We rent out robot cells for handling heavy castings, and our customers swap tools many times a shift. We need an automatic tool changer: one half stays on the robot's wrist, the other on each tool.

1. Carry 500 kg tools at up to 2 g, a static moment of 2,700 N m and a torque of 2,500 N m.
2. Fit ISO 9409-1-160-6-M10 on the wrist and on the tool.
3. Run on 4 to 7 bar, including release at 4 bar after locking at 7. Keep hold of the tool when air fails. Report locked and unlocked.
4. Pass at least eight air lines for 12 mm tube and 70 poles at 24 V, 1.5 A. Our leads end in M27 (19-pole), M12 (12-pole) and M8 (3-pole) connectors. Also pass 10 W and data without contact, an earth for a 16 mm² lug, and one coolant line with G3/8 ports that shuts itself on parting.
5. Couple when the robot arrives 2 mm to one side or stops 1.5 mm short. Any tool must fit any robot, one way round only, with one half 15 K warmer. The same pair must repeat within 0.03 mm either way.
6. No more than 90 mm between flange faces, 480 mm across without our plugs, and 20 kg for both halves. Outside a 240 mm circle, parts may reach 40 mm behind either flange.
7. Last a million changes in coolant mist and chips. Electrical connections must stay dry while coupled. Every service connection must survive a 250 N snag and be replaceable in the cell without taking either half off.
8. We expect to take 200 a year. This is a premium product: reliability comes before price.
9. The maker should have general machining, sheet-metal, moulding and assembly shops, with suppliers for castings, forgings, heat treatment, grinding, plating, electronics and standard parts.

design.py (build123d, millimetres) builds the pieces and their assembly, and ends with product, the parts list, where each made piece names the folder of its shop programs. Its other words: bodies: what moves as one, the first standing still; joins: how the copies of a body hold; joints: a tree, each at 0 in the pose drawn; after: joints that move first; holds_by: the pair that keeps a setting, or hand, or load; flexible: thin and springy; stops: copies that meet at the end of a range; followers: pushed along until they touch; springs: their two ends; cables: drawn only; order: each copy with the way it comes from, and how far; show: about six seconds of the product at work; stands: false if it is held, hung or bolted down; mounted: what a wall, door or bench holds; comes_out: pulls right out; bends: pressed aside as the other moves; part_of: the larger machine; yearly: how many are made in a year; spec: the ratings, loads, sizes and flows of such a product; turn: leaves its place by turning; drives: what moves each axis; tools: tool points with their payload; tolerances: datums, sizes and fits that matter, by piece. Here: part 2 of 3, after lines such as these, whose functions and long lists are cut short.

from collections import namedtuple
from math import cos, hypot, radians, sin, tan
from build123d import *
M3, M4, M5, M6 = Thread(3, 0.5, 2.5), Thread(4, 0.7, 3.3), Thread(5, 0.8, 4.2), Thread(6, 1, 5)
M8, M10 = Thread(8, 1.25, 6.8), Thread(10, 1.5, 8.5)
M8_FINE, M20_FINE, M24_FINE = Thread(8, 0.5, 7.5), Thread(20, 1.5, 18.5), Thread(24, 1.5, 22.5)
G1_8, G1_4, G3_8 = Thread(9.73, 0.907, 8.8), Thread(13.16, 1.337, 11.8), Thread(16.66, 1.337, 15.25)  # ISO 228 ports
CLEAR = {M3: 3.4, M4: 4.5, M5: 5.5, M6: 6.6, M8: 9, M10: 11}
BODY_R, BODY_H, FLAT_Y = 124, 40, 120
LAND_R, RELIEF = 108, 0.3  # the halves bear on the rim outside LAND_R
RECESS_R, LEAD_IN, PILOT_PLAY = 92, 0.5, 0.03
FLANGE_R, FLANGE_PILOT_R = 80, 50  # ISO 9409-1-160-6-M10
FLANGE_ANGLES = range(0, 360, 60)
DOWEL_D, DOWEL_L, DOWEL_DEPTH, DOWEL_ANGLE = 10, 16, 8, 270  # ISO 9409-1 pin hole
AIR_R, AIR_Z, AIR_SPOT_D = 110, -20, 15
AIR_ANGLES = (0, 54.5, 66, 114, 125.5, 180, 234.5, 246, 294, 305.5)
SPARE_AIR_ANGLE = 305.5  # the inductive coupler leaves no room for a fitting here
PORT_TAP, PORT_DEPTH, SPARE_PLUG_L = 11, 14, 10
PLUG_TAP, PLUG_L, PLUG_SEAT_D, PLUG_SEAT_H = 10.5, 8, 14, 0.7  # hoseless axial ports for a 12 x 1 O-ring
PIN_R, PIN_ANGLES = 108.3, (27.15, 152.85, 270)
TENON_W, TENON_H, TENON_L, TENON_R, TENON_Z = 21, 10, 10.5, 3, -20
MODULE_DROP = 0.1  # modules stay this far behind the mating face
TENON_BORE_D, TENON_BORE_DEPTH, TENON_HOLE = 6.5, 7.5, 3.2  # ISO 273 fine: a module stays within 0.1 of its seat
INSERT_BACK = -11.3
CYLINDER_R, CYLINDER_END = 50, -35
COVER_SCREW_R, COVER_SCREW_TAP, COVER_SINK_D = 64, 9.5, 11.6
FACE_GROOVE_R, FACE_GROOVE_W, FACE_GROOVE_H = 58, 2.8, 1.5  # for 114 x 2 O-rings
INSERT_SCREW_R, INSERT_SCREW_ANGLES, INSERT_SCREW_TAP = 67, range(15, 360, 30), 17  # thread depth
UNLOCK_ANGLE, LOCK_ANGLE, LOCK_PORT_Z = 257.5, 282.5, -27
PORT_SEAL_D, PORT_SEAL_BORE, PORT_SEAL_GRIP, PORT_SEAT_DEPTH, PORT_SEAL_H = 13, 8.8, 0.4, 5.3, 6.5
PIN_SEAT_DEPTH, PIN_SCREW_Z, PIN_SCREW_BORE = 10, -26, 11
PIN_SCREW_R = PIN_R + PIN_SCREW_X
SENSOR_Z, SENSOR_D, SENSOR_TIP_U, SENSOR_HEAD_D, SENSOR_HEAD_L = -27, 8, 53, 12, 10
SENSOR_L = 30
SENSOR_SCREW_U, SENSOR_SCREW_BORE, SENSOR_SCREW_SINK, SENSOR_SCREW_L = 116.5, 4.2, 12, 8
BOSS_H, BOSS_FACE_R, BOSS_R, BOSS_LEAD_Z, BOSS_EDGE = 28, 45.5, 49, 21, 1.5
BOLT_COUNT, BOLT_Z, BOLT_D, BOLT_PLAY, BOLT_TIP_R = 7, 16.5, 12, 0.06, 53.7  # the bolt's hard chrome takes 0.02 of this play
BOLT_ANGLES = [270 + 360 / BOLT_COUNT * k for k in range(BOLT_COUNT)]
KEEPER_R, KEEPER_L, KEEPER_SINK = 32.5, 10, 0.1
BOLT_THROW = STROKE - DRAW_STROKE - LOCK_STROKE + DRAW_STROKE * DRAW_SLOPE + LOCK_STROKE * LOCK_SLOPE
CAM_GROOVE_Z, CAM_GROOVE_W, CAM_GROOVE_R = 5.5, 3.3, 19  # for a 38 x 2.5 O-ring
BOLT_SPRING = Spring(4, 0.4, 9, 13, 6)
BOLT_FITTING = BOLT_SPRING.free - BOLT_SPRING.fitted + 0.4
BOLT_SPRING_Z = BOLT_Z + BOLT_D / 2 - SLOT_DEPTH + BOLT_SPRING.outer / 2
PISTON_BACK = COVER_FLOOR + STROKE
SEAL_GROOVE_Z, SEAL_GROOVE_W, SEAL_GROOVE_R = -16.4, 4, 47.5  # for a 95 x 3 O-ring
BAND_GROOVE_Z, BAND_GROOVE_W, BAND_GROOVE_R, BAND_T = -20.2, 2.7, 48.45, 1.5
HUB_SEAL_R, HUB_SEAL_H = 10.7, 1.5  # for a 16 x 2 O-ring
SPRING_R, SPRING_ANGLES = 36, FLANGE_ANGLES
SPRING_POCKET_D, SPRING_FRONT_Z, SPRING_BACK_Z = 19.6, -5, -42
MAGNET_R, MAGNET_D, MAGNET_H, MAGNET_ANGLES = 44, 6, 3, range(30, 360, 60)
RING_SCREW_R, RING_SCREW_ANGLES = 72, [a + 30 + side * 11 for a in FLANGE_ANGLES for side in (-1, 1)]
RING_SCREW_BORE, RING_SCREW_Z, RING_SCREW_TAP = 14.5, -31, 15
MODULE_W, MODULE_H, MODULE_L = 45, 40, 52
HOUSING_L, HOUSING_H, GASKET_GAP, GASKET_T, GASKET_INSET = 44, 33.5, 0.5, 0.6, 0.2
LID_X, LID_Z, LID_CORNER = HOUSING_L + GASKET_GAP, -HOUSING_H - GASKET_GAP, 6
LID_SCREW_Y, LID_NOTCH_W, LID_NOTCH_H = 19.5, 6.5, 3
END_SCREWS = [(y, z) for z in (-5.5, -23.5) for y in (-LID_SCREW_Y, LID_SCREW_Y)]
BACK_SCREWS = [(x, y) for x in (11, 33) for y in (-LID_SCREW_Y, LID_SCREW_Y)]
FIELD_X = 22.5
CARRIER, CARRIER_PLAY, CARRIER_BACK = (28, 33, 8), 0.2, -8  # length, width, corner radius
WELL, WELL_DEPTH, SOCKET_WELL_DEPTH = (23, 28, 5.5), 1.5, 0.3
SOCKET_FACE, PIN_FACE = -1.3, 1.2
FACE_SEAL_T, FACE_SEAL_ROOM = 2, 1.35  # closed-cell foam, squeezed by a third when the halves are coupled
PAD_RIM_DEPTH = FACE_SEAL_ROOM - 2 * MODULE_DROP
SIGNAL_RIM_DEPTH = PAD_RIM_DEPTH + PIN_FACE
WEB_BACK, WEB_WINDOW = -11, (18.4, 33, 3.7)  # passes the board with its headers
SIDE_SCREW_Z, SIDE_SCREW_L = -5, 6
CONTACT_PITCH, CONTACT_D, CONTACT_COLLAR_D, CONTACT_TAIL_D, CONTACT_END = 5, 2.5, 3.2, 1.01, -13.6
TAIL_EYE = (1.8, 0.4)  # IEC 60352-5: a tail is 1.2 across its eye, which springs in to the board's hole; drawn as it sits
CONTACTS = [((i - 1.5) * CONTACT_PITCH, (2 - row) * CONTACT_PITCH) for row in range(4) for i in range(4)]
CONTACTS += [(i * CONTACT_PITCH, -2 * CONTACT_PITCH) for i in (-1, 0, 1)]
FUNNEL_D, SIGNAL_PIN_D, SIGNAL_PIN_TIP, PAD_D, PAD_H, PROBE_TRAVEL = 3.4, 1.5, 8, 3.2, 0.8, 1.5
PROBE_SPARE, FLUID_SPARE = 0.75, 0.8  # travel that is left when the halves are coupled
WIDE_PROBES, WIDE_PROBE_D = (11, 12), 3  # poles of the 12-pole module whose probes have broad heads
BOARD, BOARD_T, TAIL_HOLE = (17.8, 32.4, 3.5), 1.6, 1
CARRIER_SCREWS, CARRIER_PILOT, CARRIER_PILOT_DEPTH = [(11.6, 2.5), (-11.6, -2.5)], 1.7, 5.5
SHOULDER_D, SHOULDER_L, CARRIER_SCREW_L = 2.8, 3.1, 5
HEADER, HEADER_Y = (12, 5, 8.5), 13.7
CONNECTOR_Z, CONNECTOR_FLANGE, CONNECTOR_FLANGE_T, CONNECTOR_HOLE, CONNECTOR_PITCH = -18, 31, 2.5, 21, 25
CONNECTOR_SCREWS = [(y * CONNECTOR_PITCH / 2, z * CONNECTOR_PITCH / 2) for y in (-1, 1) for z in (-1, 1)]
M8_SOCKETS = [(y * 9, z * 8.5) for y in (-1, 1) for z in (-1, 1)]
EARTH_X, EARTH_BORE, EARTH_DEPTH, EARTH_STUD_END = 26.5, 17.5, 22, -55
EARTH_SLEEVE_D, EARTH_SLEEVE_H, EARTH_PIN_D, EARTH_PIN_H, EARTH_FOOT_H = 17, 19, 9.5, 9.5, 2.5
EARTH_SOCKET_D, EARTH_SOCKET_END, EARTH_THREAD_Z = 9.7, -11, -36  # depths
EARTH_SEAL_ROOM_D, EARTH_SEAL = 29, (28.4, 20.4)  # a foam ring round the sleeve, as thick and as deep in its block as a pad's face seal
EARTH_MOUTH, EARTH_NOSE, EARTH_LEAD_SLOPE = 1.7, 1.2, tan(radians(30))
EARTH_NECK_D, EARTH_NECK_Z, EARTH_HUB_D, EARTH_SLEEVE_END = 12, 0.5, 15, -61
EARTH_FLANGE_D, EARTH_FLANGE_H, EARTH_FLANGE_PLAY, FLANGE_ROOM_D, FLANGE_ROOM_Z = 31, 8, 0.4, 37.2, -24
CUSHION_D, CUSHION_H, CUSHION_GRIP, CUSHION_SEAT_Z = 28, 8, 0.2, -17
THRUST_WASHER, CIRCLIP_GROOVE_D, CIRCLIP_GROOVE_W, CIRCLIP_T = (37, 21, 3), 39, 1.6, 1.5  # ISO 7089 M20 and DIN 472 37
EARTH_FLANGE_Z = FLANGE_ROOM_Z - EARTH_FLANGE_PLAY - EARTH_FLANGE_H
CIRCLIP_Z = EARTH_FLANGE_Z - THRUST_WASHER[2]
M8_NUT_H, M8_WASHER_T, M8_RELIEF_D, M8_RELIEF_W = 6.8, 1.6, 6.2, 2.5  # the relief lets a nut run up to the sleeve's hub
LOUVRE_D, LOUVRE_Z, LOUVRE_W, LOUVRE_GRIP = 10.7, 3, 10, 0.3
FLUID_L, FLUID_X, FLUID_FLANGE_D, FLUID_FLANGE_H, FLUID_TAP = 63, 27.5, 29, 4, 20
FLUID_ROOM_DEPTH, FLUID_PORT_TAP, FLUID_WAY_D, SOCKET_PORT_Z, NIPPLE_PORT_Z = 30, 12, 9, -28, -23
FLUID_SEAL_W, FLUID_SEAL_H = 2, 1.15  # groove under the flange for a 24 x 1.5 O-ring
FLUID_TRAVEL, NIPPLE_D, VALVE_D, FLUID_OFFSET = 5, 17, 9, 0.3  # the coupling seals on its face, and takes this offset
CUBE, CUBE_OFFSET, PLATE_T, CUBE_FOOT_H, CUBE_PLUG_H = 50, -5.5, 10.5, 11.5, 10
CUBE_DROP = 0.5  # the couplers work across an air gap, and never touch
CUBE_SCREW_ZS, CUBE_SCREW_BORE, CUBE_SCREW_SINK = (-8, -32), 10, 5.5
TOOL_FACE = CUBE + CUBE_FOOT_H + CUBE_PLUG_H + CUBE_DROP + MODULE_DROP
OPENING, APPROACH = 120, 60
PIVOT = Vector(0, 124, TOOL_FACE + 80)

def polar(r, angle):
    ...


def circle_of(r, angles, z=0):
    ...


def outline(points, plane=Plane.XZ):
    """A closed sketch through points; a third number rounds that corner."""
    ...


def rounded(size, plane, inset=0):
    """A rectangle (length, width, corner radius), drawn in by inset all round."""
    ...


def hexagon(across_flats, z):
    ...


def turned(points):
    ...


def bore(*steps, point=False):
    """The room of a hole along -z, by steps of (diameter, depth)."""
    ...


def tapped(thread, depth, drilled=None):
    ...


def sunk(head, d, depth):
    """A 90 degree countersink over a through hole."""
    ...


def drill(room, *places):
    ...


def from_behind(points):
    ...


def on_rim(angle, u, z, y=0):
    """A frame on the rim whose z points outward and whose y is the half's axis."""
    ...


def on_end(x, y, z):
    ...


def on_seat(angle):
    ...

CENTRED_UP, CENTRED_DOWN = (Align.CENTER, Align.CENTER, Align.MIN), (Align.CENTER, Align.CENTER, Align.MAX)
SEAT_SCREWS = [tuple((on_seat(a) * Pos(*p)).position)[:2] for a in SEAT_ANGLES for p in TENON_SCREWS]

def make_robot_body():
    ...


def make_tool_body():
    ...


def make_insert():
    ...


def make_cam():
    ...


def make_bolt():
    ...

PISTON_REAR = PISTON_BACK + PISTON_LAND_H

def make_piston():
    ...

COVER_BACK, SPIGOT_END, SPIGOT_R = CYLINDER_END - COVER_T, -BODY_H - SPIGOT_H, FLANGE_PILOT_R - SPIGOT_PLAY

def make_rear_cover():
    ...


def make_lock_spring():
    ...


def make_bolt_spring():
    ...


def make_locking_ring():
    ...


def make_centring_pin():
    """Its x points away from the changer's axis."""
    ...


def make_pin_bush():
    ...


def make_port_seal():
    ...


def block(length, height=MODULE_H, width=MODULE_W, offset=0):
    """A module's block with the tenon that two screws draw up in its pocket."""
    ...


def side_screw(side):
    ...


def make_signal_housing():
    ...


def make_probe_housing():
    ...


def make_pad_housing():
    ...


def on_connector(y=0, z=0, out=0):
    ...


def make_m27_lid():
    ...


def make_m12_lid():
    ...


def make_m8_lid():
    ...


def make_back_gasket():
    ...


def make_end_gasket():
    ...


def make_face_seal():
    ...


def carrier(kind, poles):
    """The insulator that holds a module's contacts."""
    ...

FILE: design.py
def make_socket_carrier_19():
    return carrier("socket", 19)


def make_socket_carrier_12():
    return carrier("socket", 12)


def make_pin_carrier_19():
    return carrier("pin", 19)


def make_pin_carrier_12():
    return carrier("pin", 12)


def make_well_carrier_19():
    return carrier("well", 19)


def make_well_carrier_12():
    return carrier("well", 12)


ROBOT_POLES = [(-x, y) for x, y in CONTACTS]


def make_contact_board():
    """Takes the contacts' tails to two headers. Its parts face the lid, so it lies mirrored under the carrier."""
    with BuildPart() as board:
        extrude(rounded(BOARD, Plane.XY), BOARD_T)
        with Locations(*ROBOT_POLES):
            Hole(TAIL_HOLE / 2)
    return board.part


def make_tool_board():
    """The tool half's poles lie mirrored; it has tracks of its own, so that each pole reaches the same header pin on both halves."""
    with BuildPart() as board:
        extrude(rounded(BOARD, Plane.XY), BOARD_T)
        with Locations(*CONTACTS):
            Hole(TAIL_HOLE / 2)
    return board.part


def make_earth_block():
    with BuildPart() as part:
        add(block(MODULE_L))
        drill(bore((EARTH_SEAL_ROOM_D, PAD_RIM_DEPTH)), (EARTH_X, 0))
        drill(sunk(EARTH_BORE + 2 * LEAD_IN, EARTH_BORE, EARTH_DEPTH - PAD_RIM_DEPTH), (EARTH_X, 0, -PAD_RIM_DEPTH))
        drill(bore((CLEAR[M8], MODULE_H)), (EARTH_X, 0))
    return part.part


def make_earth_sleeve_block():
    with BuildPart() as part:
        add(block(MODULE_L))
        rooms = bore((FLANGE_ROOM_D, MODULE_H + FLANGE_ROOM_Z), (CUSHION_D, MODULE_H + FLANGE_ROOM_Z + CUSHION_H), (EARTH_BORE, MODULE_H))
        drill(rooms, *from_behind([(EARTH_X, 0, -MODULE_H)]))
        drill(sunk(FLANGE_ROOM_D + 2 * LEAD_IN, FLANGE_ROOM_D, 1), *from_behind([(EARTH_X, 0, -MODULE_H)]))
        drill(bore((CIRCLIP_GROOVE_D, CIRCLIP_GROOVE_W)), (EARTH_X, 0, CIRCLIP_Z))
    return part.part


def stud(shoulder, end):
    return [(M8.d / 2, shoulder), (M8.d / 2, end + 0.8), (M8.d / 2 - 0.8, end)]


EARTH_FOOT_R, EARTH_FLANGE_R = EARTH_BORE / 2 - 0.05, EARTH_FLANGE_D / 2
EARTH_STUD = [(EARTH_FOOT_R, LEAD_IN - EARTH_DEPTH), (EARTH_FOOT_R - LEAD_IN, -EARTH_DEPTH), *stud(-EARTH_DEPTH, EARTH_STUD_END)]
EARTH_PIN = [(EARTH_PIN_D / 2 - EARTH_NOSE, EARTH_PIN_H, 0.5), (EARTH_PIN_D / 2, EARTH_PIN_H - EARTH_NOSE / EARTH_LEAD_SLOPE, 2),
             (EARTH_PIN_D / 2, EARTH_FOOT_H - EARTH_DEPTH, 0.4), (EARTH_FOOT_R, EARTH_FOOT_H - EARTH_DEPTH)]
SLEEVE_MOUTH = [(EARTH_SOCKET_D / 2 + EARTH_MOUTH, EARTH_SLEEVE_H), (EARTH_SOCKET_D / 2, EARTH_SLEEVE_H - EARTH_MOUTH / EARTH_LEAD_SLOPE)]
SLEEVE_HEAD = [(EARTH_SLEEVE_D / 2 - LEAD_IN, EARTH_SLEEVE_H), (EARTH_SLEEVE_D / 2, EARTH_SLEEVE_H - LEAD_IN), (EARTH_SLEEVE_D / 2, EARTH_NECK_Z)]
SLEEVE_NECK = [(EARTH_NECK_D / 2, EARTH_NECK_Z), (EARTH_NECK_D / 2, CUSHION_SEAT_Z), (EARTH_SLEEVE_D / 2, CUSHION_SEAT_Z),
               (EARTH_SLEEVE_D / 2, EARTH_FLANGE_Z + EARTH_FLANGE_H), (EARTH_FLANGE_R, EARTH_FLANGE_Z + EARTH_FLANGE_H)]
SLEEVE_FOOT = [(EARTH_FLANGE_R, EARTH_FLANGE_Z + LEAD_IN), (EARTH_FLANGE_R - LEAD_IN, EARTH_FLANGE_Z), (EARTH_HUB_D / 2, EARTH_FLANGE_Z),
               (EARTH_HUB_D / 2, -MODULE_H)]
SLEEVE_RELIEF = [(M8_RELIEF_D / 2, -MODULE_H), (M8_RELIEF_D / 2, -MODULE_H - M8_RELIEF_W)]
SLEEVE_STUD = stud(-MODULE_H - M8_RELIEF_W, EARTH_SLEEVE_END)


def make_earth_sleeve():
    with BuildPart() as sleeve:
        revolve(outline([(0, SLEEVE_MOUTH[1][1]), *SLEEVE_MOUTH[::-1], *SLEEVE_HEAD, *SLEEVE_NECK, *SLEEVE_FOOT,
                         *SLEEVE_RELIEF, *SLEEVE_STUD, (0, EARTH_SLEEVE_END)]), Axis.Z)
        drill(bore((EARTH_SOCKET_D, EARTH_SLEEVE_H - EARTH_SOCKET_END), point=True), (0, 0, EARTH_SLEEVE_H))
        drill(bore((LOUVRE_D, LOUVRE_W)), (0, 0, LOUVRE_Z + LOUVRE_W))
    return sleeve.part


def make_earth_pin():
    with BuildPart() as pin:
        revolve(outline([(0, EARTH_PIN_H), *EARTH_PIN, *EARTH_STUD, (0, EARTH_STUD_END)]), Axis.Z)
    return pin.part


CUSHION_RING = (CUSHION_D + 2 * CUSHION_GRIP, EARTH_SLEEVE_D - 2 * CUSHION_GRIP)


def make_earth_cushion():
    with BuildPart() as ring:
        Cylinder(CUSHION_RING[0] / 2, CUSHION_H, align=CENTRED_UP)
        Hole(CUSHION_RING[1] / 2)
    return ring.part


def make_earth_seal():
    with BuildPart() as ring:
        Cylinder(EARTH_SEAL[0] / 2, FACE_SEAL_T, align=CENTRED_UP)
        Hole(EARTH_SEAL[1] / 2)
    return ring.part


def fluid_block(port_z):
    with BuildPart() as part:
        add(block(FLUID_L))
        drill(bore((FLUID_FLANGE_D + 0.2, FLUID_FLANGE_H), (M24_FINE.d, FLUID_TAP), (M24_FINE.core, FLUID_ROOM_DEPTH)), (FLUID_X, 0))
        drill(tapped(G3_8, FLUID_PORT_TAP), on_end(FLUID_L, 0, port_z))
        drill(bore((FLUID_WAY_D, FLUID_L - FLUID_X), point=True), on_end(FLUID_L, 0, port_z))
    return part.part


def make_fluid_socket_block():
    return fluid_block(SOCKET_PORT_Z)


def make_fluid_nipple_block():
    return fluid_block(NIPPLE_PORT_Z)


def make_coupler_plate():
    """Symmetric about its middle height, so that it serves the tool half turned over."""
    with BuildPart() as plate:
        add(block(PLATE_T, MODULE_H, CUBE, CUBE_OFFSET))
        drill(bore((CUBE_SCREW_BORE, CUBE_SCREW_SINK), (CLEAR[M5], PLATE_T)), *[on_rim(180, 0, z, -CUBE_OFFSET) for z in CUBE_SCREW_ZS])
    return plate.part


# ================================================================ Bought parts

def tube(outer, inner, z0, z1):
    return turned([(inner / 2, z0), (outer / 2, z0), (outer / 2, z1), (inner / 2, z1)])


def split_band(outer, inner, width):
    with BuildPart() as band:
        add(tube(outer, inner, 0, width))
        with Locations((outer / 2, 0)):
            Box(outer - inner + 2, 0.15 * min(outer, 12), width, align=CENTRED_UP, mode=Mode.SUBTRACT)
    return band.part


def socket_screw(points, key, top, depth):
    with BuildPart() as screw:
        revolve(outline(points), Axis.Z)
        extrude(hexagon(key, top), -depth, mode=Mode.SUBTRACT)
    return screw.part


def shank(d, length):
    return [(d / 2, 0.1 * d - length), (0.4 * d, -length), (0, -length)]


def make_cap_screw(d, length):
    head, key = {3: (5.5, 2.5), 5: (8.5, 4), 6: (10, 5), 8: (13, 6)}[d]
    return socket_screw([(0, d), (0.45 * head, d), (head / 2, 0.9 * d), (head / 2, 0), (d / 2, 0), *shank(d, length)], key, d, 0.55 * d)


def make_countersunk_screw(d, length, head, key):
    return socket_screw([(0, 0), (head / 2, 0), (d / 2, (d - head) / 2), *shank(d, length)], key, 0, 0.44 * d)


def make_set_screw(d, length):
    return socket_screw([(0, 0), (d / 2, 0), *shank(d, length)], d / 2, 0, 0.4 * length)


def make_carrier_screw():
    """Its shoulder stands on the carrier, at z = 0, and keeps its head off the housing's web."""
    head, top = 2.3, SHOULDER_L + 1.6
    with BuildPart() as screw:
        revolve(outline([(0, top), (head - 0.6, top), (head, top - 0.6), (head, SHOULDER_L), (SHOULDER_D / 2, SHOULDER_L), (SHOULDER_D / 2, 0),
                         (1.1, 0), *shank(2.2, CARRIER_SCREW_L)]), Axis.Z)
        with Locations(Pos(0, 0, top), Pos(0, 0, top) * Rot(0, 0, 90)):
            Box(2, 0.5, 1, align=CENTRED_DOWN, mode=Mode.SUBTRACT)
    return screw.part


def make_circlip():
    r = CIRCLIP_GROOVE_D / 2
    with BuildPart() as clip:
        Cylinder(r, CIRCLIP_T, align=CENTRED_UP)
        Hole(r - 3.6)
        with Locations((r, 0)):
            Box(r, 10, CIRCLIP_T, align=CENTRED_UP, mode=Mode.SUBTRACT)
        with Locations(*circle_of(r - 3.4, (-24, 24))):
            Cylinder(2.4, CIRCLIP_T, align=CENTRED_UP)
            Hole(1.25)
    return clip.part


def make_nut():
    with BuildPart() as nut:
        extrude(hexagon(13, 0), M8_NUT_H)
        revolve(outline([(4, 0), (6.5, 0), (7.6, 0.8), (7.6, M8_NUT_H - 0.8), (6.5, M8_NUT_H), (4, M8_NUT_H)]), Axis.Z, mode=Mode.INTERSECT)
    return nut.part


def make_dowel():
    r = DOWEL_D / 2
    return turned([(0, 0), (r - 1, 0), (r, 1), (r, DOWEL_L - 1), (r - 1, DOWEL_L), (0, DOWEL_L)])


def make_magnet():
    with BuildPart() as magnet:
        Cylinder(MAGNET_D / 2, MAGNET_H, align=CENTRED_UP)
    return magnet.part


def make_o_ring(inside, cord):
    with BuildPart() as ring:
        Torus((inside + cord) / 2, cord / 2)
    return ring.part


def make_piston_sensor():
    with BuildPart() as sensor:
        Cylinder(SENSOR_D / 2, SENSOR_L, align=CENTRED_DOWN)
    return sensor.part


SENSOR_STEM = FLAT_Y - SENSOR_TIP_U - SENSOR_L


def make_sensor_socket():
    """The M8 x 1 socket in the rim, on the hollow stem that carries the sensor and its lead."""
    with BuildPart() as socket:
        add(bore((SENSOR_HEAD_D, SENSOR_HEAD_L), (SENSOR_D, SENSOR_STEM)))
        add(tube(8, 5.5, -7, 0), mode=Mode.SUBTRACT)
        drill(bore((SENSOR_D - 2, SENSOR_STEM - SENSOR_HEAD_L)), *from_behind([(0, 0, -SENSOR_STEM)]))
    return socket.part


Fitting = namedtuple("Fitting", "thread thread_l d hex_h length tube")
AIR_FITTING, LOCK_FITTING = Fitting(G1_4, 7.5, 21, 8, 28, 12), Fitting(G1_8, 6.5, 17, 7, 25, 10)
LOCK_VALVE = Fitting(G1_8, 6.5, 17, 7, 40, 10)  # the check valve that traps the locking air
FITTING_GAP = 0.3  # taper threads stop short of the hexagon


def make_fitting(f):
    r, end = f.d / 2, f.length - 5.5
    with BuildPart() as body:
        extrude(hexagon(f.d, 0), f.hex_h)
        revolve(outline([(0, 0), (r + 1.2, 0), (r + 1.2, f.hex_h - 0.7), (r, f.hex_h), (0, f.hex_h)]), Axis.Z, mode=Mode.INTERSECT)
        revolve(outline([(0, -f.thread_l), (f.thread.d / 2, -f.thread_l), (f.thread.d / 2, 0), (r - 0.1, 0), (r - 0.1, end - 1.5),
                         (r - 0.8, end - 1.2), (r - 0.8, end, 0.8), (0, end)]), Axis.Z)
        drill(bore((f.tube + 3, 2), (f.tube + 4.4, 4), (f.tube, end - 3), (f.thread.d - 4.5, end + f.thread_l)), (0, 0, end))
    return body.part


def make_release_ring(f):
    inner, top = f.tube / 2, f.length
    return turned([(inner, top - 9.5), (inner + 2.2, top - 9.5), (inner + 2.2, top - 7.5), (inner + 1.5, top - 7.5), (inner + 1.5, top - 3.5), (f.d / 2, top - 3.5, 0.8),
                   (f.d / 2, top, 1), (inner + 0.5, top), (inner, top - 0.5)])


def make_pipe_plug(thread, length, key):
    return socket_screw([(0, 0), (thread.d / 2, 0), *shank(thread.d, length)], key, 0, length / 2)


def make_lock_valve():
    """A long fitting with its check valve drawn shut. The pilot port looks along the rim, and the hand vent backward."""
    pilot, vent = Plane((-16, 0, 14), z_dir=(-1, 0, 0)).location, Plane((0, -12, 14), z_dir=(0, -1, 0)).location
    with BuildPart() as valve:
        add(make_fitting(LOCK_VALVE))
        with Locations((0, 0, 9)):
            Cylinder(6, 10, align=CENTRED_UP)
        with Locations(pilot):
            Cylinder(4.5, 11, align=CENTRED_DOWN)
        with Locations(vent):
            Cylinder(3.5, 7, align=CENTRED_DOWN)
        drill(bore((4, 8)), pilot)
        drill(bore((2.5, 2)), vent)
    return valve.part


CONTACT_R = CONTACT_D / 2 + 0.04


def contact_tail(top, collar=False):
    """The press-in shank and the solderless tail that all contacts share; a collar stops those that go in from behind."""
    r, tail = CONTACT_COLLAR_D / 2, CONTACT_TAIL_D / 2
    shoulder = [(CONTACT_R, CARRIER_BACK), (r, CARRIER_BACK), (r, WEB_BACK)] if collar else [(CONTACT_R, WEB_BACK + 0.4), (CONTACT_R - 0.3, WEB_BACK)]
    lead = [(CONTACT_R - 0.15, top), (CONTACT_R, top - 0.4)] if collar else [(CONTACT_R, top)]
    return [*lead, *shoulder, (tail, WEB_BACK), (tail, CONTACT_END + 0.5), (tail - 0.25, CONTACT_END), (0, CONTACT_END)]


def tailed(profile):
    with BuildPart() as part:
        revolve(outline(profile), Axis.Z)
        with BuildSketch(Plane.XZ), Locations((0, WEB_BACK - 0.2 - TAIL_EYE[0] / 2)):
            SlotOverall(*TAIL_EYE, rotation=90)
        extrude(amount=CONTACT_TAIL_D, both=True, mode=Mode.SUBTRACT)
    return part.part


def make_contact_socket():
    r, top = SIGNAL_PIN_D / 2 + 0.01, SOCKET_FACE - 2.5
    return tailed([(0, -SIGNAL_PIN_TIP - 0.5), (r, -SIGNAL_PIN_TIP - 0.5), (r, top - 0.5), (r + 0.25, top), *contact_tail(top, collar=True)])


def make_contact_pin():
    r = SIGNAL_PIN_D / 2
    return tailed([(0, SIGNAL_PIN_TIP), (r - 0.4, SIGNAL_PIN_TIP), (r, SIGNAL_PIN_TIP - 0.8), (r, PIN_FACE), *contact_tail(PIN_FACE, collar=True)])


def make_contact_pad():
    top = PAD_H - WELL_DEPTH
    return tailed([(0, top), (PAD_D / 2, top), (PAD_D / 2, -WELL_DEPTH), *contact_tail(-WELL_DEPTH)])


PROBE_TIP = WELL_DEPTH - PAD_H + 2 * MODULE_DROP + PROBE_TRAVEL


def make_probe_barrel():
    r, top = SIGNAL_PIN_D / 2 + 0.02, 0.5 - WELL_DEPTH
    return tailed([(0, -6), (r, -6), (r, top), (1.5, top), (1.5, -WELL_DEPTH), *contact_tail(-WELL_DEPTH)])


def make_probe_plunger(head=SIGNAL_PIN_D):
    r, foot = SIGNAL_PIN_D / 2, PROBE_TRAVEL + PROBE_SPARE - 5.9
    under_head = [(head / 2, PROBE_TIP - 1), (r, PROBE_TIP - 1)] if head > SIGNAL_PIN_D else []
    return turned([(0, PROBE_TIP), (head / 2 - 0.45, PROBE_TIP), (head / 2, PROBE_TIP - 0.5), *under_head, (r, foot), (0, foot)])


def make_board_header():
    with BuildPart() as header:
        Box(*HEADER, align=CENTRED_UP)
    return header.part


def connector_flange(profile):
    with BuildPart() as shell:
        extrude(rounded((CONNECTOR_FLANGE, CONNECTOR_FLANGE, 3), Plane.XY), CONNECTOR_FLANGE_T)
        with Locations(*CONNECTOR_SCREWS):
            Hole(CLEAR[M3] / 2)
        revolve(outline([(0, -5), (CONNECTOR_HOLE / 2 - 0.1, -5), (CONNECTOR_HOLE / 2 - 0.1, 1), (13.7, 1), *profile]), Axis.Z)
        Hole(10)
    return shell.part


def ribs(crest, root, start, pitch, count):
    """The turns of a coupling thread, as plain rings."""
    return [(root if k % 2 else crest, start + k * pitch / 2) for k in range(2 * count + 1)]


POLES = [(0, 0)] + [polar(4, a) for a in range(0, 360, 60)] + [polar(7.8, a) for a in range(15, 360, 30)]


def make_m27_plug_shell():
    with BuildPart() as shell:
        add(connector_flange([(13.7, 7), (14.3, 7.5), (14.3, 9.5), (13.5, 10), *ribs(13.5, 12.7, 14, 1.8, 8), (13.5, 31.5), (13, 32), (12, 32), (12, 17), (0, 17)]))
        with Locations((0, 0, 13)), PolarLocations(14.6, 4):  # the quick-lock's lanes through the thread
            Box(4, 5, 19, align=CENTRED_UP, mode=Mode.SUBTRACT)
        with Locations((0, -11.4, 17)):  # polarising key
            Box(2, 1.6, 14, align=CENTRED_UP)
    return shell.part


def make_m27_plug_pins():
    with BuildPart() as insert:
        revolve(outline([(0, -5), (10.02, -5), (10.02, 17), (0, 17)]), Axis.Z)
        with Locations(*[(x, y, 17) for x, y in POLES]):
            Cylinder(0.6, 10, align=CENTRED_UP)
    return insert.part


def make_m27_socket_shell():
    with BuildPart() as shell:
        add(connector_flange([(13.7, 9), (15.5, 9), (15.5, 40.5), (13.9, 40.5), *ribs(13.9, 13.2, 30, 1.8, 5)[::-1], (13.9, 27), (0, 27)]))
        drill(bore((6, 31.5)), *circle_of(hypot(*CONNECTOR_SCREWS[0]), [22.5 * k for k in range(16)], 40.5))  # flutes of the nut
    return shell.part


def make_m27_socket_insert():
    with BuildPart() as insert:
        revolve(outline([(0, -5), (10.02, -5), (10.02, 27), (11, 27), (11, 32), (10.5, 32.5), (0, 32.5)]), Axis.Z)
        drill(bore((1.6, 8)), *[(x, y, 32.5) for x, y in POLES])
    return insert.part


def make_m12_socket_shell():
    with BuildPart() as shell:
        revolve(outline([(0, -6), (10, -6), (10, 0), (15, 0), (15, 3), (8, 3), (8, 15), (7.6, 15), (7.6, 21), (7.2, 21.4), (7.2, 25), (0, 25)]), Axis.Z)
        drill(bore((1.4, 3)), *circle_of(15.1, range(0, 360, 9), 3))  # knurled rim of the reducer
        extrude(hexagon(18, 3), 7.5)
        extrude(hexagon(17, 11.5), 3)
        Hole(6)
    return shell.part


def make_m12_socket_insert():
    with BuildPart() as insert:
        revolve(outline([(0, -6), (6.02, -6), (6.02, 17), (4.6, 17), (4.6, 26.5), (0, 26.5)]), Axis.Z)
        drill(bore((0.8, 5)), *circle_of(3.3, range(0, 360, 40), 26.5), *circle_of(1.2, range(0, 360, 120), 26.5))
    return insert.part


def make_m8_socket_shell():
    with BuildPart() as shell:
        extrude(hexagon(11, 0), 14)
        revolve(outline([(0, 0), (6.3, 0), (6.3, 5), (4.7, 11), (4.7, 14), (0, 14)]), Axis.Z, mode=Mode.INTERSECT)
        Cylinder(M8_FINE.d / 2, 6, align=CENTRED_DOWN)
        drill(bore((7, 7), (5.5, 20)), (0, 0, 14))
    return shell.part


def make_m8_socket_insert():
    with BuildPart() as insert:
        revolve(outline([(0, -6), (2.77, -6), (2.77, 13.5), (0, 13.5)]), Axis.Z)
        drill(bore((1, 5)), *circle_of(1.6, (0, 120, 240), 13.5))
    return insert.part


FLUID_OUTSIDE = [(FLUID_FLANGE_D / 2, 0), (FLUID_FLANGE_D / 2, -FLUID_FLANGE_H), (M24_FINE.d / 2 + FLUID_SEAL_W, -FLUID_FLANGE_H),
                 (M24_FINE.d / 2 + FLUID_SEAL_W, FLUID_SEAL_H - FLUID_FLANGE_H), (M24_FINE.d / 2, FLUID_SEAL_H - FLUID_FLANGE_H), (M24_FINE.d / 2, -16), (11, -17)]
NIPPLE_H = FLUID_TRAVEL + 2 * MODULE_DROP


def fluid_cartridge(inside):
    with BuildPart() as body:
        revolve(outline(FLUID_OUTSIDE + inside), Axis.Z)
        drill(bore((2.5, 2)), (11.8, 0), (-11.8, 0))  # for a pin spanner
    return body.part


def make_fluid_socket():
    r = NIPPLE_D / 2 + FLUID_OFFSET + 0.05
    return fluid_cartridge([(4, -17), (4, -14), (0, -14), (0, 0), (VALVE_D / 2, 0), (VALVE_D / 2, -12), (r, -12), (r, 0)])


def make_fluid_sleeve():
    inner, outer = VALVE_D / 2 + 0.05, NIPPLE_D / 2 + FLUID_OFFSET
    return turned([(inner, 0), (6.8, 0), (6.8, -1.5), (outer, -1.5), (outer, -6), (inner, -6)])


def make_fluid_nipple():
    inner, outer = VALVE_D / 2 + FLUID_OFFSET + 0.05, NIPPLE_D / 2
    return fluid_cartridge([(3, -17), (3, -8), (inner, -8), (inner, NIPPLE_H), (outer, NIPPLE_H, 1), (outer, 0)])


def make_fluid_poppet():
    r = VALVE_D / 2 + FLUID_OFFSET
    return turned([(0, NIPPLE_H), (r, NIPPLE_H), (r, -2), (0, -2)])


CUBE_SEAM = [(0, 0), (5, -18), (44, -45), (CUBE, -CUBE)]


def make_inductive_coupler():
    with BuildPart() as cube:
        with Locations((CUBE / 2, 0)):
            Box(CUBE, CUBE, CUBE, align=CENTRED_DOWN)
            Box(CUBE, 24, CUBE + CUBE_FOOT_H, align=CENTRED_DOWN)
        for y in (-CUBE / 2, CUBE / 2):  # seam between the head and its base
            extrude(outline([*CUBE_SEAM, *[(x - 0.4, z - 0.4) for x, z in CUBE_SEAM[::-1]]], Plane.XZ.offset(y)), 0.3, both=True, mode=Mode.SUBTRACT)
        drill(bore((3, 0.3), point=True), (CUBE / 2, 0))  # the middle of the active face
        for y in (-15.5, -9):  # windows of the status lamps
            extrude(rounded((5, 2.5, 1), Plane(on_end(CUBE, y, -24))), -0.8, mode=Mode.SUBTRACT)
        drill(bore((M5.d, 9)), *[on_rim(180, 0, z + CUBE_DROP) for z in CUBE_SCREW_ZS])
    return cube.part


def make_coupler_plug():
    return turned([(0, 0), (6, 0), (6, CUBE_PLUG_H), (5, CUBE_PLUG_H), (5, 2), (0, 2)])  # M12 x 1


def make_coupler_screw():
    return socket_screw([(0, 5), (4.25, 5), (4.25, 0), (0, 0)], 4, 5, 2.5)


# ================================================================ Where every copy stands

TOOL = Pos(0, 0, TOOL_FACE) * Rot(0, 0, 180)
ROBOT = Pos(PIVOT) * Rot(-OPENING, 0, 0) * Pos(-PIVOT) * Pos(0, 0, TOOL_FACE + APPROACH) * Rot(180, 0, 0)
HALVES = {"robot half": ROBOT, "tool half": TOOL}
UP, DOWN, OUT, FLIP = (0, 0, 1), (0, 0, -1), (1, 0, 0), Rot(180, 0, 0)
places, bodies, joins, joints, followers, springs, cables = {}, {"robot half": []}, [], [], [], [], []


def point(frame, *at):
    return tuple((frame * Pos(*at)).position)


def way(frame, direction):
    return tuple(Vector(point(frame, *direction)) - frame.position)


def put(piece, body, *where):
    """Places copies of a piece on a body, and gives their names."""
    first = len(places.setdefault(piece, []))
    places[piece] += where
    names = [f"{piece}-{k + 1}" for k in range(first, len(places[piece]))]
    bodies.setdefault(body, []).extend(names)
    return names


def step(copies, frame=None, direction=UP, travel=40):
    return {"put": copies, "from": way(frame, direction), "travel": travel} if frame else {"put": copies}


def join(copies, to, how):
    joins.extend([copy, to[0], how] for copy in copies)


def slide(name, on, frame, direction, travel, between):
    """The moving part of a bought unit, drawn at its outer end; another piece pushes it back against the unit's own spring."""
    joints.append({"name": name, "type": "slide", "on": on, "moves": name, "at": point(frame, 0, 0, 0), "axis": way(frame, direction), "range": [-travel, 0]})
    followers.append({"joint": name, "between": between, "toward": 1})


def air_side(half):
    """Plugs in the axial ports, and push-in fittings round the rim."""
    frame = HALVES[half]
    plugs = put("Port plug", half, *[frame * p for p in from_behind(circle_of(AIR_R, AIR_ANGLES, 1 - BODY_H))])
    steps = [step(plugs, frame, DOWN, 15)]
    for a in AIR_ANGLES:
        port = frame * on_rim(a if half == "robot half" else 180 - a, BODY_R + FITTING_GAP, AIR_Z)
        if a == SPARE_AIR_ANGLE:
            steps.append(step(put("Spare port plug", half, port * Pos(0, 0, -2 * FITTING_GAP)), port, UP, 15))
        else:
            steps.append(step(put("Air fitting", half, port) + put("Air release ring", half, port), port, UP, 15))
    return steps

def lock():
    """The robot half: insert with bolts from the face, then cam, piston, springs and cover from behind."""
    half = "robot half"
    body = put("Robot body", half, ROBOT)
    insert, cam = put("Insert", half, ROBOT), put("Cam", "piston", ROBOT)
    boss = [step(insert)]
    for k, a in enumerate(BOLT_ANGLES, 1):
        name, radial = f"bolt {k}", ROBOT * Rot(0, 0, a)
        bolt = put("Bolt", name, radial * Pos(0, 0, BOLT_Z))
        outer = KEEPER_R - M4.d / 2
        inner = outer - BOLT_SPRING.fitted
        spring = put("Bolt spring", half, radial * on_end(inner, 0, BOLT_SPRING_Z))
        keeper = put("Keeper screw, thread lock", half, radial * Pos(KEEPER_R, 0, BOSS_H - KEEPER_SINK))
        join(keeper, insert, "glue")  # set flush, in thread-locking compound; its tip stays 0.6 off the slot's floor
        pushed_in = dict.fromkeys(bolt + spring, way(radial, (-BOLT_FITTING, 0, 0)))
        boss += [{"group": name, "steps": [step(bolt), step(spring, radial, UP, 10)]}, step(["@" + name], radial, OUT),
                 {**step(keeper, radial, UP, 15), "aside": pushed_in}]
        joints.append({"name": name, "type": "slide", "on": half, "moves": name, "at": point(radial, KEEPER_R, 0, BOLT_Z),
                       "axis": way(radial, OUT), "range": [-BOLT_THROW, 0]})
        followers.append({"joint": name, "between": bolt + cam, "toward": -1})
        springs.append({"copy": spring[0], "from": [name, point(radial, inner, 0, BOLT_SPRING_Z)], "to": [half, point(radial, outer, 0, BOLT_SPRING_Z)]})

    piston = put("Piston", "piston", ROBOT)
    magnet = put("Magnet", "piston", *[ROBOT * Pos(p) for p in circle_of(MAGNET_R, MAGNET_ANGLES, PISTON_REAR)])
    join(magnet, piston, "glue")
    rings = [put("Piston seal", "piston", ROBOT * Pos(0, 0, SEAL_GROOVE_Z + SEAL_GROOVE_W / 2)), put("Guide band", "piston", ROBOT * Pos(0, 0, BAND_GROOVE_Z + 0.1))]
    drive = [step(piston), step(magnet, ROBOT, DOWN, 10), *[step(ring, ROBOT, UP, 20) for ring in rings],
             step(put("Hub seal", "piston", ROBOT * Pos(0, 0, INSERT_BACK - HUB_SEAL_H / 2)), ROBOT, UP, 15), step(cam, ROBOT, UP, 20),
             step(put("Cam screw, thread lock", "piston", ROBOT * Pos(0, 0, PISTON_BACK + 0.3) * FLIP), ROBOT, DOWN, 30),
             step(put("Cam seal", "piston", ROBOT * Pos(0, 0, CAM_GROOVE_Z + CAM_GROOVE_W / 2)), ROBOT, UP, 30)]
    coils = put("Lock spring", half, *[ROBOT * Pos(p) for p in circle_of(SPRING_R, SPRING_ANGLES, SPRING_BACK_Z)])
    for coil, a in zip(coils, SPRING_ANGLES):
        springs.append({"copy": coil, "from": [half, point(ROBOT, *polar(SPRING_R, a), SPRING_BACK_Z)], "to": ["piston", point(ROBOT, *polar(SPRING_R, a), SPRING_FRONT_Z)]})
    seals = put("Cylinder seal", half, ROBOT * Pos(0, 0, INSERT_BACK - FACE_GROOVE_H / 2), ROBOT * Pos(0, 0, CYLINDER_END + FACE_GROOVE_H / 2))
    port_seals = put("Port seal", half, *[ROBOT * Pos(p) for p in circle_of(AIR_R, AIR_ANGLES, -PORT_SEAT_DEPTH)])
    dowel = put("Flange dowel", half, ROBOT * Pos(*polar(FLANGE_R, DOWEL_ANGLE), DOWEL_DEPTH - DOWEL_L - BODY_H))
    pins = put("Centring pin", half, *[ROBOT * Rot(0, 0, a) * Pos(PIN_R, 0) for a in PIN_ANGLES])
    join(port_seals, body, "snap")
    join(dowel + pins, body, "press")
    sensor = ROBOT * on_rim(90, FLAT_Y, SENSOR_Z)
    stem, pickup = put("Sensor socket", half, sensor), put("Piston sensor", half, sensor * Pos(0, 0, -SENSOR_STEM))
    join(pickup, stem, "glue")  # potted by the sensor's maker
    cables.append({"d": 2.5, "finish": "black rubber", "through": [[half, point(sensor, 0, 0, -z), way(sensor, UP)] for z in (SENSOR_STEM, SENSOR_HEAD_L)]})
    steps = [step(body), step(seals[:1], ROBOT, UP, 20), {"group": "boss", "steps": boss}, step(["@boss"], ROBOT, UP, 20),
             step(put("Insert screw, thread lock", half, *[ROBOT * Pos(p) for p in circle_of(INSERT_SCREW_R, INSERT_SCREW_ANGLES, -2 * RELIEF)]), ROBOT, UP, 60),
             {"group": "drive", "steps": drive}, step(["@drive"], ROBOT, DOWN, 75), step(coils + seals[1:], ROBOT, DOWN),
             step(put("Rear cover", half, ROBOT), ROBOT, DOWN, 15),
             step(put("Cover screw, thread lock", half, *[ROBOT * p for p in from_behind(circle_of(COVER_SCREW_R, FLANGE_ANGLES, COVER_BACK + 0.2))]), ROBOT, DOWN, 20),
             step(pins + port_seals, ROBOT, UP, 15),
             step(put("Pin screw, thread lock", half, *[ROBOT * p for p in from_behind(circle_of(PIN_SCREW_R, PIN_ANGLES, PIN_SCREW_Z))]) + dowel, ROBOT, DOWN, 45),
             step(stem + pickup, sensor, UP, 70),
             step(put("Sensor screw", half, ROBOT * Pos(0, SENSOR_SCREW_U, SENSOR_Z + SENSOR_HEAD_D / 2 + SENSOR_SCREW_L)), ROBOT, UP, 20)]
    for a, fitting, ring in ((UNLOCK_ANGLE, "Lock fitting", "Lock release ring"), (LOCK_ANGLE, "Lock valve", "Valve release ring")):
        port = ROBOT * on_rim(a, BODY_R + FITTING_GAP, LOCK_PORT_Z)
        steps.append(step(put(fitting, half, port) + put(ring, half, port), port, UP, 15))
    return steps + air_side(half)


def tool_plate():
    half = "tool half"
    body, bushes = put("Tool body", half, TOOL), put("Pin bush", half, *[TOOL * Pos(p) for p in circle_of(PIN_R, PIN_ANGLES)])
    join(bushes, body, "press")
    screws = put("Ring screw, thread lock", half, *[TOOL * p for p in from_behind(circle_of(RING_SCREW_R, RING_SCREW_ANGLES, RING_SCREW_Z))])
    return [step(body), step(bushes + put("Locking ring", half, TOOL), TOOL, UP, 30), step(screws, TOOL, DOWN, 35), *air_side(half)]


def connector(name, half, face):
    shell, insert = put(name, half, face), put(name + " insert", half, face)
    join(insert, shell, "press")
    return step(shell + insert, face, UP, 10)


def connectors(half, seat, kind):
    """A lid with its connectors, the steps that fit them, and where their wires end."""
    face = seat * on_connector()
    if kind == "M8":
        spots = [seat * on_connector(*p) for p in M8_SOCKETS]
        return put("M8 lid", half, seat), [connector("M8 socket", half, s) for s in spots], [s * Pos(0, 0, -6) for s in spots]
    if kind == "M12":
        return put("M12 lid", half, seat), [connector("M12 socket", half, face)], [face * Pos(y, 0, -6) for y in (-3, 3)]
    screws = put("Connector screw", half, *[face * Pos(*p, CONNECTOR_FLANGE_T) for p in CONNECTOR_SCREWS])
    steps = [connector("M27 plug" if half == "robot half" else "M27 socket", half, face), step(screws, face, UP, 50)]
    return put("M27 lid", half, seat), steps, [face * Pos(y, 0, -5) for y in (-5, 5)]


def probe(half, spot, wide):
    """A spring contact's barrel and its plunger."""
    name, pieces = f"probe {1 + sum(j['name'].startswith('probe') for j in joints)}", ("Wide probe", "Wide plunger") if wide else ("Contact probe", "Probe plunger")
    barrel, plunger = put(pieces[0], half, spot), put(pieces[1], name, spot)
    slide(name, half, spot, UP, PROBE_TRAVEL + PROBE_SPARE, plunger + [name.replace("probe ", "Contact pad-")])
    return barrel + plunger


def contact_module(half, seat, contact, poles, connector):
    """Carrier, contacts and board are pressed together on the bench, as a cartridge that goes in and comes out at the face."""
    centre = seat * Pos(FIELD_X, 0) * Rot(0, 0, 0 if half == "robot half" else 180)
    kind, shell = {"socket": ("Socket", "Signal"), "pin": ("Pin", "Signal"), "probe": ("Well", "Probe"), "pad": ("Well", "Pad")}[contact]
    housing, holder = put(shell + " housing", half, seat), put(f"{kind} carrier {poles}", half, centre)
    board = put("Contact board" if half == "robot half" else "Tool board", half, centre * Pos(0, 0, WEB_BACK) * Rot(0, 180, 0))
    spots = [centre * Pos(x if half == "robot half" else -x, y) for x, y in CONTACTS[:poles]]
    if contact == "probe":
        contacts, plungers = map(list, zip(*[probe(half, spot, poles == 12 and k in WIDE_PROBES) for k, spot in enumerate(spots, 1)]))
    else:
        contacts, plungers = put("Contact " + contact, half, *spots), []
    join(contacts, holder, "press")
    join(contacts, board, "press")
    plugs = [seat * Pos(FIELD_X, y, WEB_BACK - BOARD_T) * FLIP for y in (-HEADER_Y, HEADER_Y)]
    headers = put("Board header", half, *plugs)
    join(headers, board, "solder")
    lid, fitting, ends = connectors(half, seat, connector)
    wired_board, cartridge, wired_lid = f"{board[0]} with headers", f"{holder[0]} with contacts", f"{lid[0]} with connectors"
    steps = [step(housing)]
    if contact != "probe":  # behind pins it seals the carrier's rim; elsewhere it meets the other half
        seal = put("Face seal", half, centre * Pos(0, 0, -PAD_RIM_DEPTH if contact == "pad" else -SIGNAL_RIM_DEPTH))
        join(seal, housing, "glue")
        steps.append(step(seal, seat, UP, 10))
    steps += [{"group": cartridge, "steps": [step(holder), step(contacts + plungers, seat, UP if kind == "Well" else DOWN, 25),
                                             {"group": wired_board, "steps": [step(board), step(headers, seat, DOWN, 10)]}, step(["@" + wired_board], seat, DOWN, 10)]},
              step(["@" + cartridge], seat, UP, 30),
              step(put("Carrier screw", half, *[centre * p for p in from_behind([(x, y, CARRIER_BACK) for x, y in CARRIER_SCREWS])]), seat, DOWN, 40)]
    for side in (1, -1) if kind == "Well" else ():  # probes and pads need no float
        screw = seat * side_screw(side) * Pos(0, 0, -CARRIER_PLAY)
        steps.append(step(put("Side screw, thread lock", half, screw), screw, UP, 10))
    steps += [step(put("Back gasket", half, seat * Pos(HOUSING_L / 2, 0, LID_Z + (GASKET_GAP - GASKET_T) / 2)), seat, DOWN, 10),
              step(put("End gasket", half, seat * on_end(HOUSING_L + (GASKET_GAP - GASKET_T) / 2, 0, -HOUSING_H / 2)), seat, OUT, 10),
              {"group": wired_lid, "steps": [step(lid), *fitting]}, step(["@" + wired_lid], seat, (1, 0, -1), 15),
              step(put("Lid screw", half, *[seat * on_end(MODULE_L - LID_NOTCH_H, y, z) for y, z in END_SCREWS]), seat, OUT, 15),
              step(put("Lid screw", half, *[seat * p for p in from_behind([(x, y, LID_NOTCH_H - MODULE_H) for x, y in BACK_SCREWS])]), seat, DOWN, 15)]
    for k, end in enumerate(ends):
        plug, x = plugs[2 * k // len(ends)], 0 if len(ends) == 2 else 3 - 6 * (k % 2)
        cables.append({"d": 1.6, "finish": "grey plastic", "through": [[half, point(plug, x, 0, HEADER[2]), way(plug, UP)], [half, point(end, 0, 0, 0), way(end, UP)]]})
    return steps


def earth_module(half, seat):
    """The pin is nutted to its block. The sleeve floats in its block, and takes its lug between two nuts."""
    centre = seat * Pos(EARTH_X, 0)
    behind = lambda piece, z: step(put(piece, half, centre * Pos(0, 0, z) * FLIP), seat, DOWN, 35)
    if half == "tool half":
        block, seal = put("Earth block", half, seat), put("Earth seal", half, centre * Pos(0, 0, -PAD_RIM_DEPTH))
        join(seal, block, "glue")
        return [step(block), step(seal, seat, UP, 10), step(put("Earth pin", half, centre), seat, UP, 60),
                behind("Earth washer", -MODULE_H), behind("Earth nut", -MODULE_H - M8_WASHER_T)]
    block, sleeve = put("Earth sleeve block", half, seat), put("Earth sleeve", half, centre)
    contact = [step(sleeve), step(put("Contact louvre", half, centre * Pos(0, 0, LOUVRE_Z + 0.1)), seat, UP, 20),
               step(put("Earth cushion", half, centre * Pos(0, 0, FLANGE_ROOM_Z)), seat, UP, 45),
               behind("Earth nut", -MODULE_H), behind("Earth washer", -MODULE_H - M8_NUT_H), behind("Earth nut", -MODULE_H - M8_NUT_H - M8_WASHER_T)]
    steps = [step(block), {"group": "earth contact", "steps": contact}, step(["@earth contact"], seat, DOWN, 65),
             behind("Thrust washer", EARTH_FLANGE_Z), behind("Circlip", CIRCLIP_Z)]
    join(steps[-1]["put"], block, "snap")
    return steps


def fluid_module(half, seat):
    centre = seat * Pos(FLUID_X, 0)
    if half == "robot half":
        block, unit = put("Fluid socket block", half, seat), put("Fluid socket", half, centre)
        unit += put("Fluid sleeve", "fluid sleeve", centre) + put("Fluid seal", "fluid sleeve", centre)
        join(unit[2:], unit[1:], "press")
        slide("fluid sleeve", half, centre, UP, FLUID_TRAVEL + FLUID_SPARE, ["Fluid sleeve-1", "Fluid nipple-1"])
    else:
        block, unit = put("Fluid nipple block", half, seat), put("Fluid nipple", half, centre) + put("Fluid poppet", "fluid poppet", centre)
        slide("fluid poppet", half, centre, UP, FLUID_TRAVEL + FLUID_SPARE, ["Fluid poppet-1", "Fluid socket-1"])
    seal = put("Cartridge seal", half, centre * Pos(0, 0, FLUID_SEAL_H / 2 - FLUID_FLANGE_H))
    return [step(block), step(seal, seat, UP, 10), step(unit, seat, UP, 25)]


def inductive_module(half, seat):
    plate = seat if half == "robot half" else seat * Pos(0, 0, -MODULE_H) * FLIP
    cube = seat * Pos(PLATE_T, CUBE_OFFSET if half == "robot half" else -CUBE_OFFSET, -CUBE_DROP)
    unit = put("Inductive coupler", half, cube) + put("Coupler plug", half, cube * Pos(CUBE - 8, 0, -CUBE - CUBE_FOOT_H) * FLIP)
    unit += put("Coupler screw", half, *[cube * Pos(CUBE - 5, y, -CUBE) * FLIP for y in (-19, 19)])
    screws = put("Plate screw, thread lock", half, *[plate * on_rim(180, -CUBE_SCREW_SINK, z, -CUBE_OFFSET) for z in CUBE_SCREW_ZS])
    return [step(put("Coupler plate", half, plate)), step(unit, seat, OUT, 10), step(screws, seat, (-1, 0, 0), 30)]


# Seat on the robot half: the module, and what it is given on the robot half and on the tool half.
MODULES = {142: (contact_module, ("socket", 19, "M27"), ("pin", 19, "M27")),
           38: (contact_module, ("socket", 19, "M27"), ("pin", 19, "M27")),
           16.3: (contact_module, ("socket", 12, "M27"), ("pin", 12, "M8")),
           343.7: (contact_module, ("probe", 12, "M12"), ("pad", 12, "M12")),
           322: (inductive_module, (), ()),
           218: (contact_module, ("probe", 19, "M27"), ("pad", 19, "M27")),
           196.3: (earth_module, (), ()),
           163.7: (fluid_module, (), ())}


def modules(half):
    """Each module is built aside, slid into its pocket, and drawn up by two screws from the face."""
    frame, steps = HALVES[half], []
    for angle, (module, robot_side, tool_side) in MODULES.items():
        seat = frame * on_seat(angle if half == "robot half" else 180 - angle)
        name = f"{half} module {len(steps) // 2 + 1}"
        steps += [{"group": name, "steps": module(half, seat, *(robot_side if half == "robot half" else tool_side))}, step(["@" + name], seat, OUT, 45)]
    return steps + [step(put("Module screw, thread lock", half, *[frame * Pos(x, y, -TENON_BORE_DEPTH) for x, y in SEAT_SCREWS]), frame, UP, 30)]


order = lock() + modules("robot half") + [{"group": "tool half", "steps": tool_plate() + modules("tool half")}, step(["@tool half"], TOOL, DOWN, 10)]


def copies(piece, shape):
    return [place * shape for place in places[piece]]


if __name__ == "__main__":
    assembly = Compound(children=[
        *copies("Robot body", make_robot_body()),  # Robot body
        *copies("Insert", make_insert()),  # Insert
        *copies("Insert screw, thread lock", make_countersunk_screw(10, 25, 20, 6)),  # Insert screw, thread lock
        *copies("Bolt", make_bolt()),  # Bolt
        *copies("Bolt spring", make_bolt_spring()),  # Bolt spring
        *copies("Keeper screw, thread lock", make_set_screw(4, KEEPER_L)),  # Keeper screw, thread lock
        *copies("Cam", make_cam()),  # Cam
        *copies("Cam seal", make_o_ring(38, 2.5)),  # Cam seal
        *copies("Cam screw, thread lock", make_countersunk_screw(10, 25, 20, 6)),  # Cam screw, thread lock
        *copies("Piston", make_piston()),  # Piston
        *copies("Piston seal", make_o_ring(95, 3)),  # Piston seal
        *copies("Hub seal", make_o_ring(16, 2)),  # Hub seal
        *copies("Guide band", split_band(2 * (BAND_GROOVE_R + BAND_T), 2 * BAND_GROOVE_R, BAND_GROOVE_W - 0.2)),  # Guide band
        *copies("Magnet", make_magnet()),  # Magnet
        *copies("Lock spring", make_lock_spring()),  # Lock spring
        *copies("Cylinder seal", make_o_ring(114, 2)),  # Cylinder seal
        *copies("Rear cover", make_rear_cover()),  # Rear cover
        *copies("Cover screw, thread lock", make_countersunk_screw(5, 12, 11.2, 3)),  # Cover screw, thread lock
        *copies("Flange dowel", make_dowel()),  # Flange dowel
        *copies("Centring pin", make_centring_pin()),  # Centring pin
        *copies("Pin screw, thread lock", make_cap_screw(6, 25)),  # Pin screw, thread lock
        *copies("Port seal", make_port_seal()),  # Port seal
        *copies("Piston sensor", make_piston_sensor()),  # Piston sensor
        *copies("Sensor socket", make_sensor_socket()),  # Sensor socket
        *copies("Sensor screw", make_set_screw(4, SENSOR_SCREW_L)),  # Sensor screw
        *copies("Lock fitting", make_fitting(LOCK_FITTING)),  # Lock fitting
        *copies("Lock release ring", make_release_ring(LOCK_FITTING)),  # Lock release ring
        *copies("Lock valve", make_lock_valve()),  # Lock valve
        *copies("Valve release ring", make_release_ring(LOCK_VALVE)),  # Valve release ring
        *copies("Air fitting", make_fitting(AIR_FITTING)),  # Air fitting
        *copies("Air release ring", make_release_ring(AIR_FITTING)),  # Air release ring
        *copies("Port plug", make_pipe_plug(G1_8, PLUG_L, 5)),  # Port plug
        *copies("Spare port plug", make_pipe_plug(G1_4, SPARE_PLUG_L, 7)),  # Spare port plug
        *copies("Tool body", make_tool_body()),  # Tool body
        *copies("Locking ring", make_locking_ring()),  # Locking ring
        *copies("Ring screw, thread lock", make_cap_screw(8, 20)),  # Ring screw, thread lock
        *copies("Pin bush", make_pin_bush()),  # Pin bush
        *copies("Module screw, thread lock", make_cap_screw(3, 16)),  # Module screw, thread lock
        *copies("Signal housing", make_signal_housing()),  # Signal housing
        *copies("Probe housing", make_probe_housing()),  # Probe housing
        *copies("Pad housing", make_pad_housing()),  # Pad housing
        *copies("M27 lid", make_m27_lid()),  # M27 lid
        *copies("M12 lid", make_m12_lid()),  # M12 lid
        *copies("M8 lid", make_m8_lid()),  # M8 lid
        *copies("Lid screw", make_cap_screw(3, 10)),  # Lid screw
        *copies("Back gasket", make_back_gasket()),  # Back gasket
        *copies("End gasket", make_end_gasket()),  # End gasket
        *copies("Face seal", make_face_seal()),  # Face seal
        *copies("Socket carrier 19", make_socket_carrier_19()),  # Socket carrier 19
        *copies("Socket carrier 12", make_socket_carrier_12()),  # Socket carrier 12
        *copies("Pin carrier 19", make_pin_carrier_19()),  # Pin carrier 19
        *copies("Pin carrier 12", make_pin_carrier_12()),  # Pin carrier 12
        *copies("Well carrier 19", make_well_carrier_19()),  # Well carrier 19
        *copies("Well carrier 12", make_well_carrier_12()),  # Well carrier 12
        *copies("Side screw, thread lock", make_set_screw(4, SIDE_SCREW_L)),  # Side screw, thread lock
        *copies("Contact socket", make_contact_socket()),  # Contact socket
        *copies("Contact pin", make_contact_pin()),  # Contact pin
        *copies("Contact pad", make_contact_pad()),  # Contact pad
        *copies("Contact probe", make_probe_barrel()),  # Contact probe
        *copies("Probe plunger", make_probe_plunger()),  # Probe plunger
        *copies("Wide probe", make_probe_barrel()),  # Wide probe
        *copies("Wide plunger", make_probe_plunger(WIDE_PROBE_D)),  # Wide plunger
        *copies("Contact board", make_contact_board()),  # Contact board
        *copies("Tool board", make_tool_board()),  # Tool board
        *copies("Board header", make_board_header()),  # Board header
        *copies("Carrier screw", make_carrier_screw()),  # Carrier screw
        *copies("M27 plug", make_m27_plug_shell()),  # M27 plug
        *copies("M27 plug insert", make_m27_plug_pins()),  # M27 plug insert
        *copies("M27 socket", make_m27_socket_shell()),  # M27 socket
        *copies("M27 socket insert", make_m27_socket_insert()),  # M27 socket insert
        *copies("Connector screw", make_cap_screw(3, 6)),  # Connector screw
        *copies("M12 socket", make_m12_socket_shell()),  # M12 socket
        *copies("M12 socket insert", make_m12_socket_insert()),  # M12 socket insert
        *copies("M8 socket", make_m8_socket_shell()),  # M8 socket
        *copies("M8 socket insert", make_m8_socket_insert()),  # M8 socket insert
        *copies("Earth block", make_earth_block()),  # Earth block
        *copies("Earth sleeve block", make_earth_sleeve_block()),  # Earth sleeve block
        *copies("Earth sleeve", make_earth_sleeve()),  # Earth sleeve
        *copies("Earth cushion", make_earth_cushion()),  # Earth cushion
        *copies("Earth seal", make_earth_seal()),  # Earth seal
        *copies("Thrust washer", tube(*THRUST_WASHER[:2], 0, THRUST_WASHER[2])),  # Thrust washer
        *copies("Circlip", make_circlip()),  # Circlip
        *copies("Contact louvre", split_band(LOUVRE_D, EARTH_PIN_D - LOUVRE_GRIP, LOUVRE_W - 0.2)),  # Contact louvre
        *copies("Earth pin", make_earth_pin()),  # Earth pin
        *copies("Earth washer", tube(16, 8.4, 0, M8_WASHER_T)),  # Earth washer
        *copies("Earth nut", make_nut()),  # Earth nut
        *copies("Fluid socket block", make_fluid_socket_block()),  # Fluid socket block
        *copies("Fluid socket", make_fluid_socket()),  # Fluid socket
        *copies("Fluid sleeve", make_fluid_sleeve()),  # Fluid sleeve
        *copies("Fluid seal", tube(NIPPLE_D + 2 * FLUID_OFFSET, 13.15, -1.5, 0)),  # Fluid seal
        *copies("Cartridge seal", make_o_ring(24, 1.5)),  # Cartridge seal
        *copies("Fluid nipple block", make_fluid_nipple_block()),  # Fluid nipple block
        *copies("Fluid nipple", make_fluid_nipple()),  # Fluid nipple
        *copies("Fluid poppet", make_fluid_poppet()),  # Fluid poppet
        *copies("Coupler plate", make_coupler_plate()),  # Coupler plate
        *copies("Inductive coupler", make_inductive_coupler()),  # Inductive coupler
        *copies("Coupler plug", make_coupler_plug()),  # Coupler plug
        *copies("Coupler screw", make_coupler_screw()),  # Coupler screw
        *copies("Plate screw, thread lock", make_cap_screw(5, 12)),  # Plate screw, thread lock
    ])


# ================================================================ The product

def made(names, material, finish, **more):
    return {name: {"folder": name.lower().replace(" ", "_"), "material": material, "finish": finish, **more} for name in names}


def bought(name, finish, material, grams, *threads):
    return {"bought": name, "finish": finish, "material": material, "grams": grams, "threads": list(threads)}


def male(thread, top, end):
    return {"male": True, "d": thread.d, "pitch": thread.pitch, "from": [0, 0, top], "to": [0, 0, end]}


def standard(name, finish="zinc steel"):
    return {"bought": name, "finish": finish}


def faces(place, *points):
    return [{"at": at, "place": place} for at in points]


def held(datums, *features):
    return {"general": "ISO 2768-mK", "datums": datums, "features": list(features)}


TENON_TOP = (-3, 0, TENON_Z + TENON_H / 2)
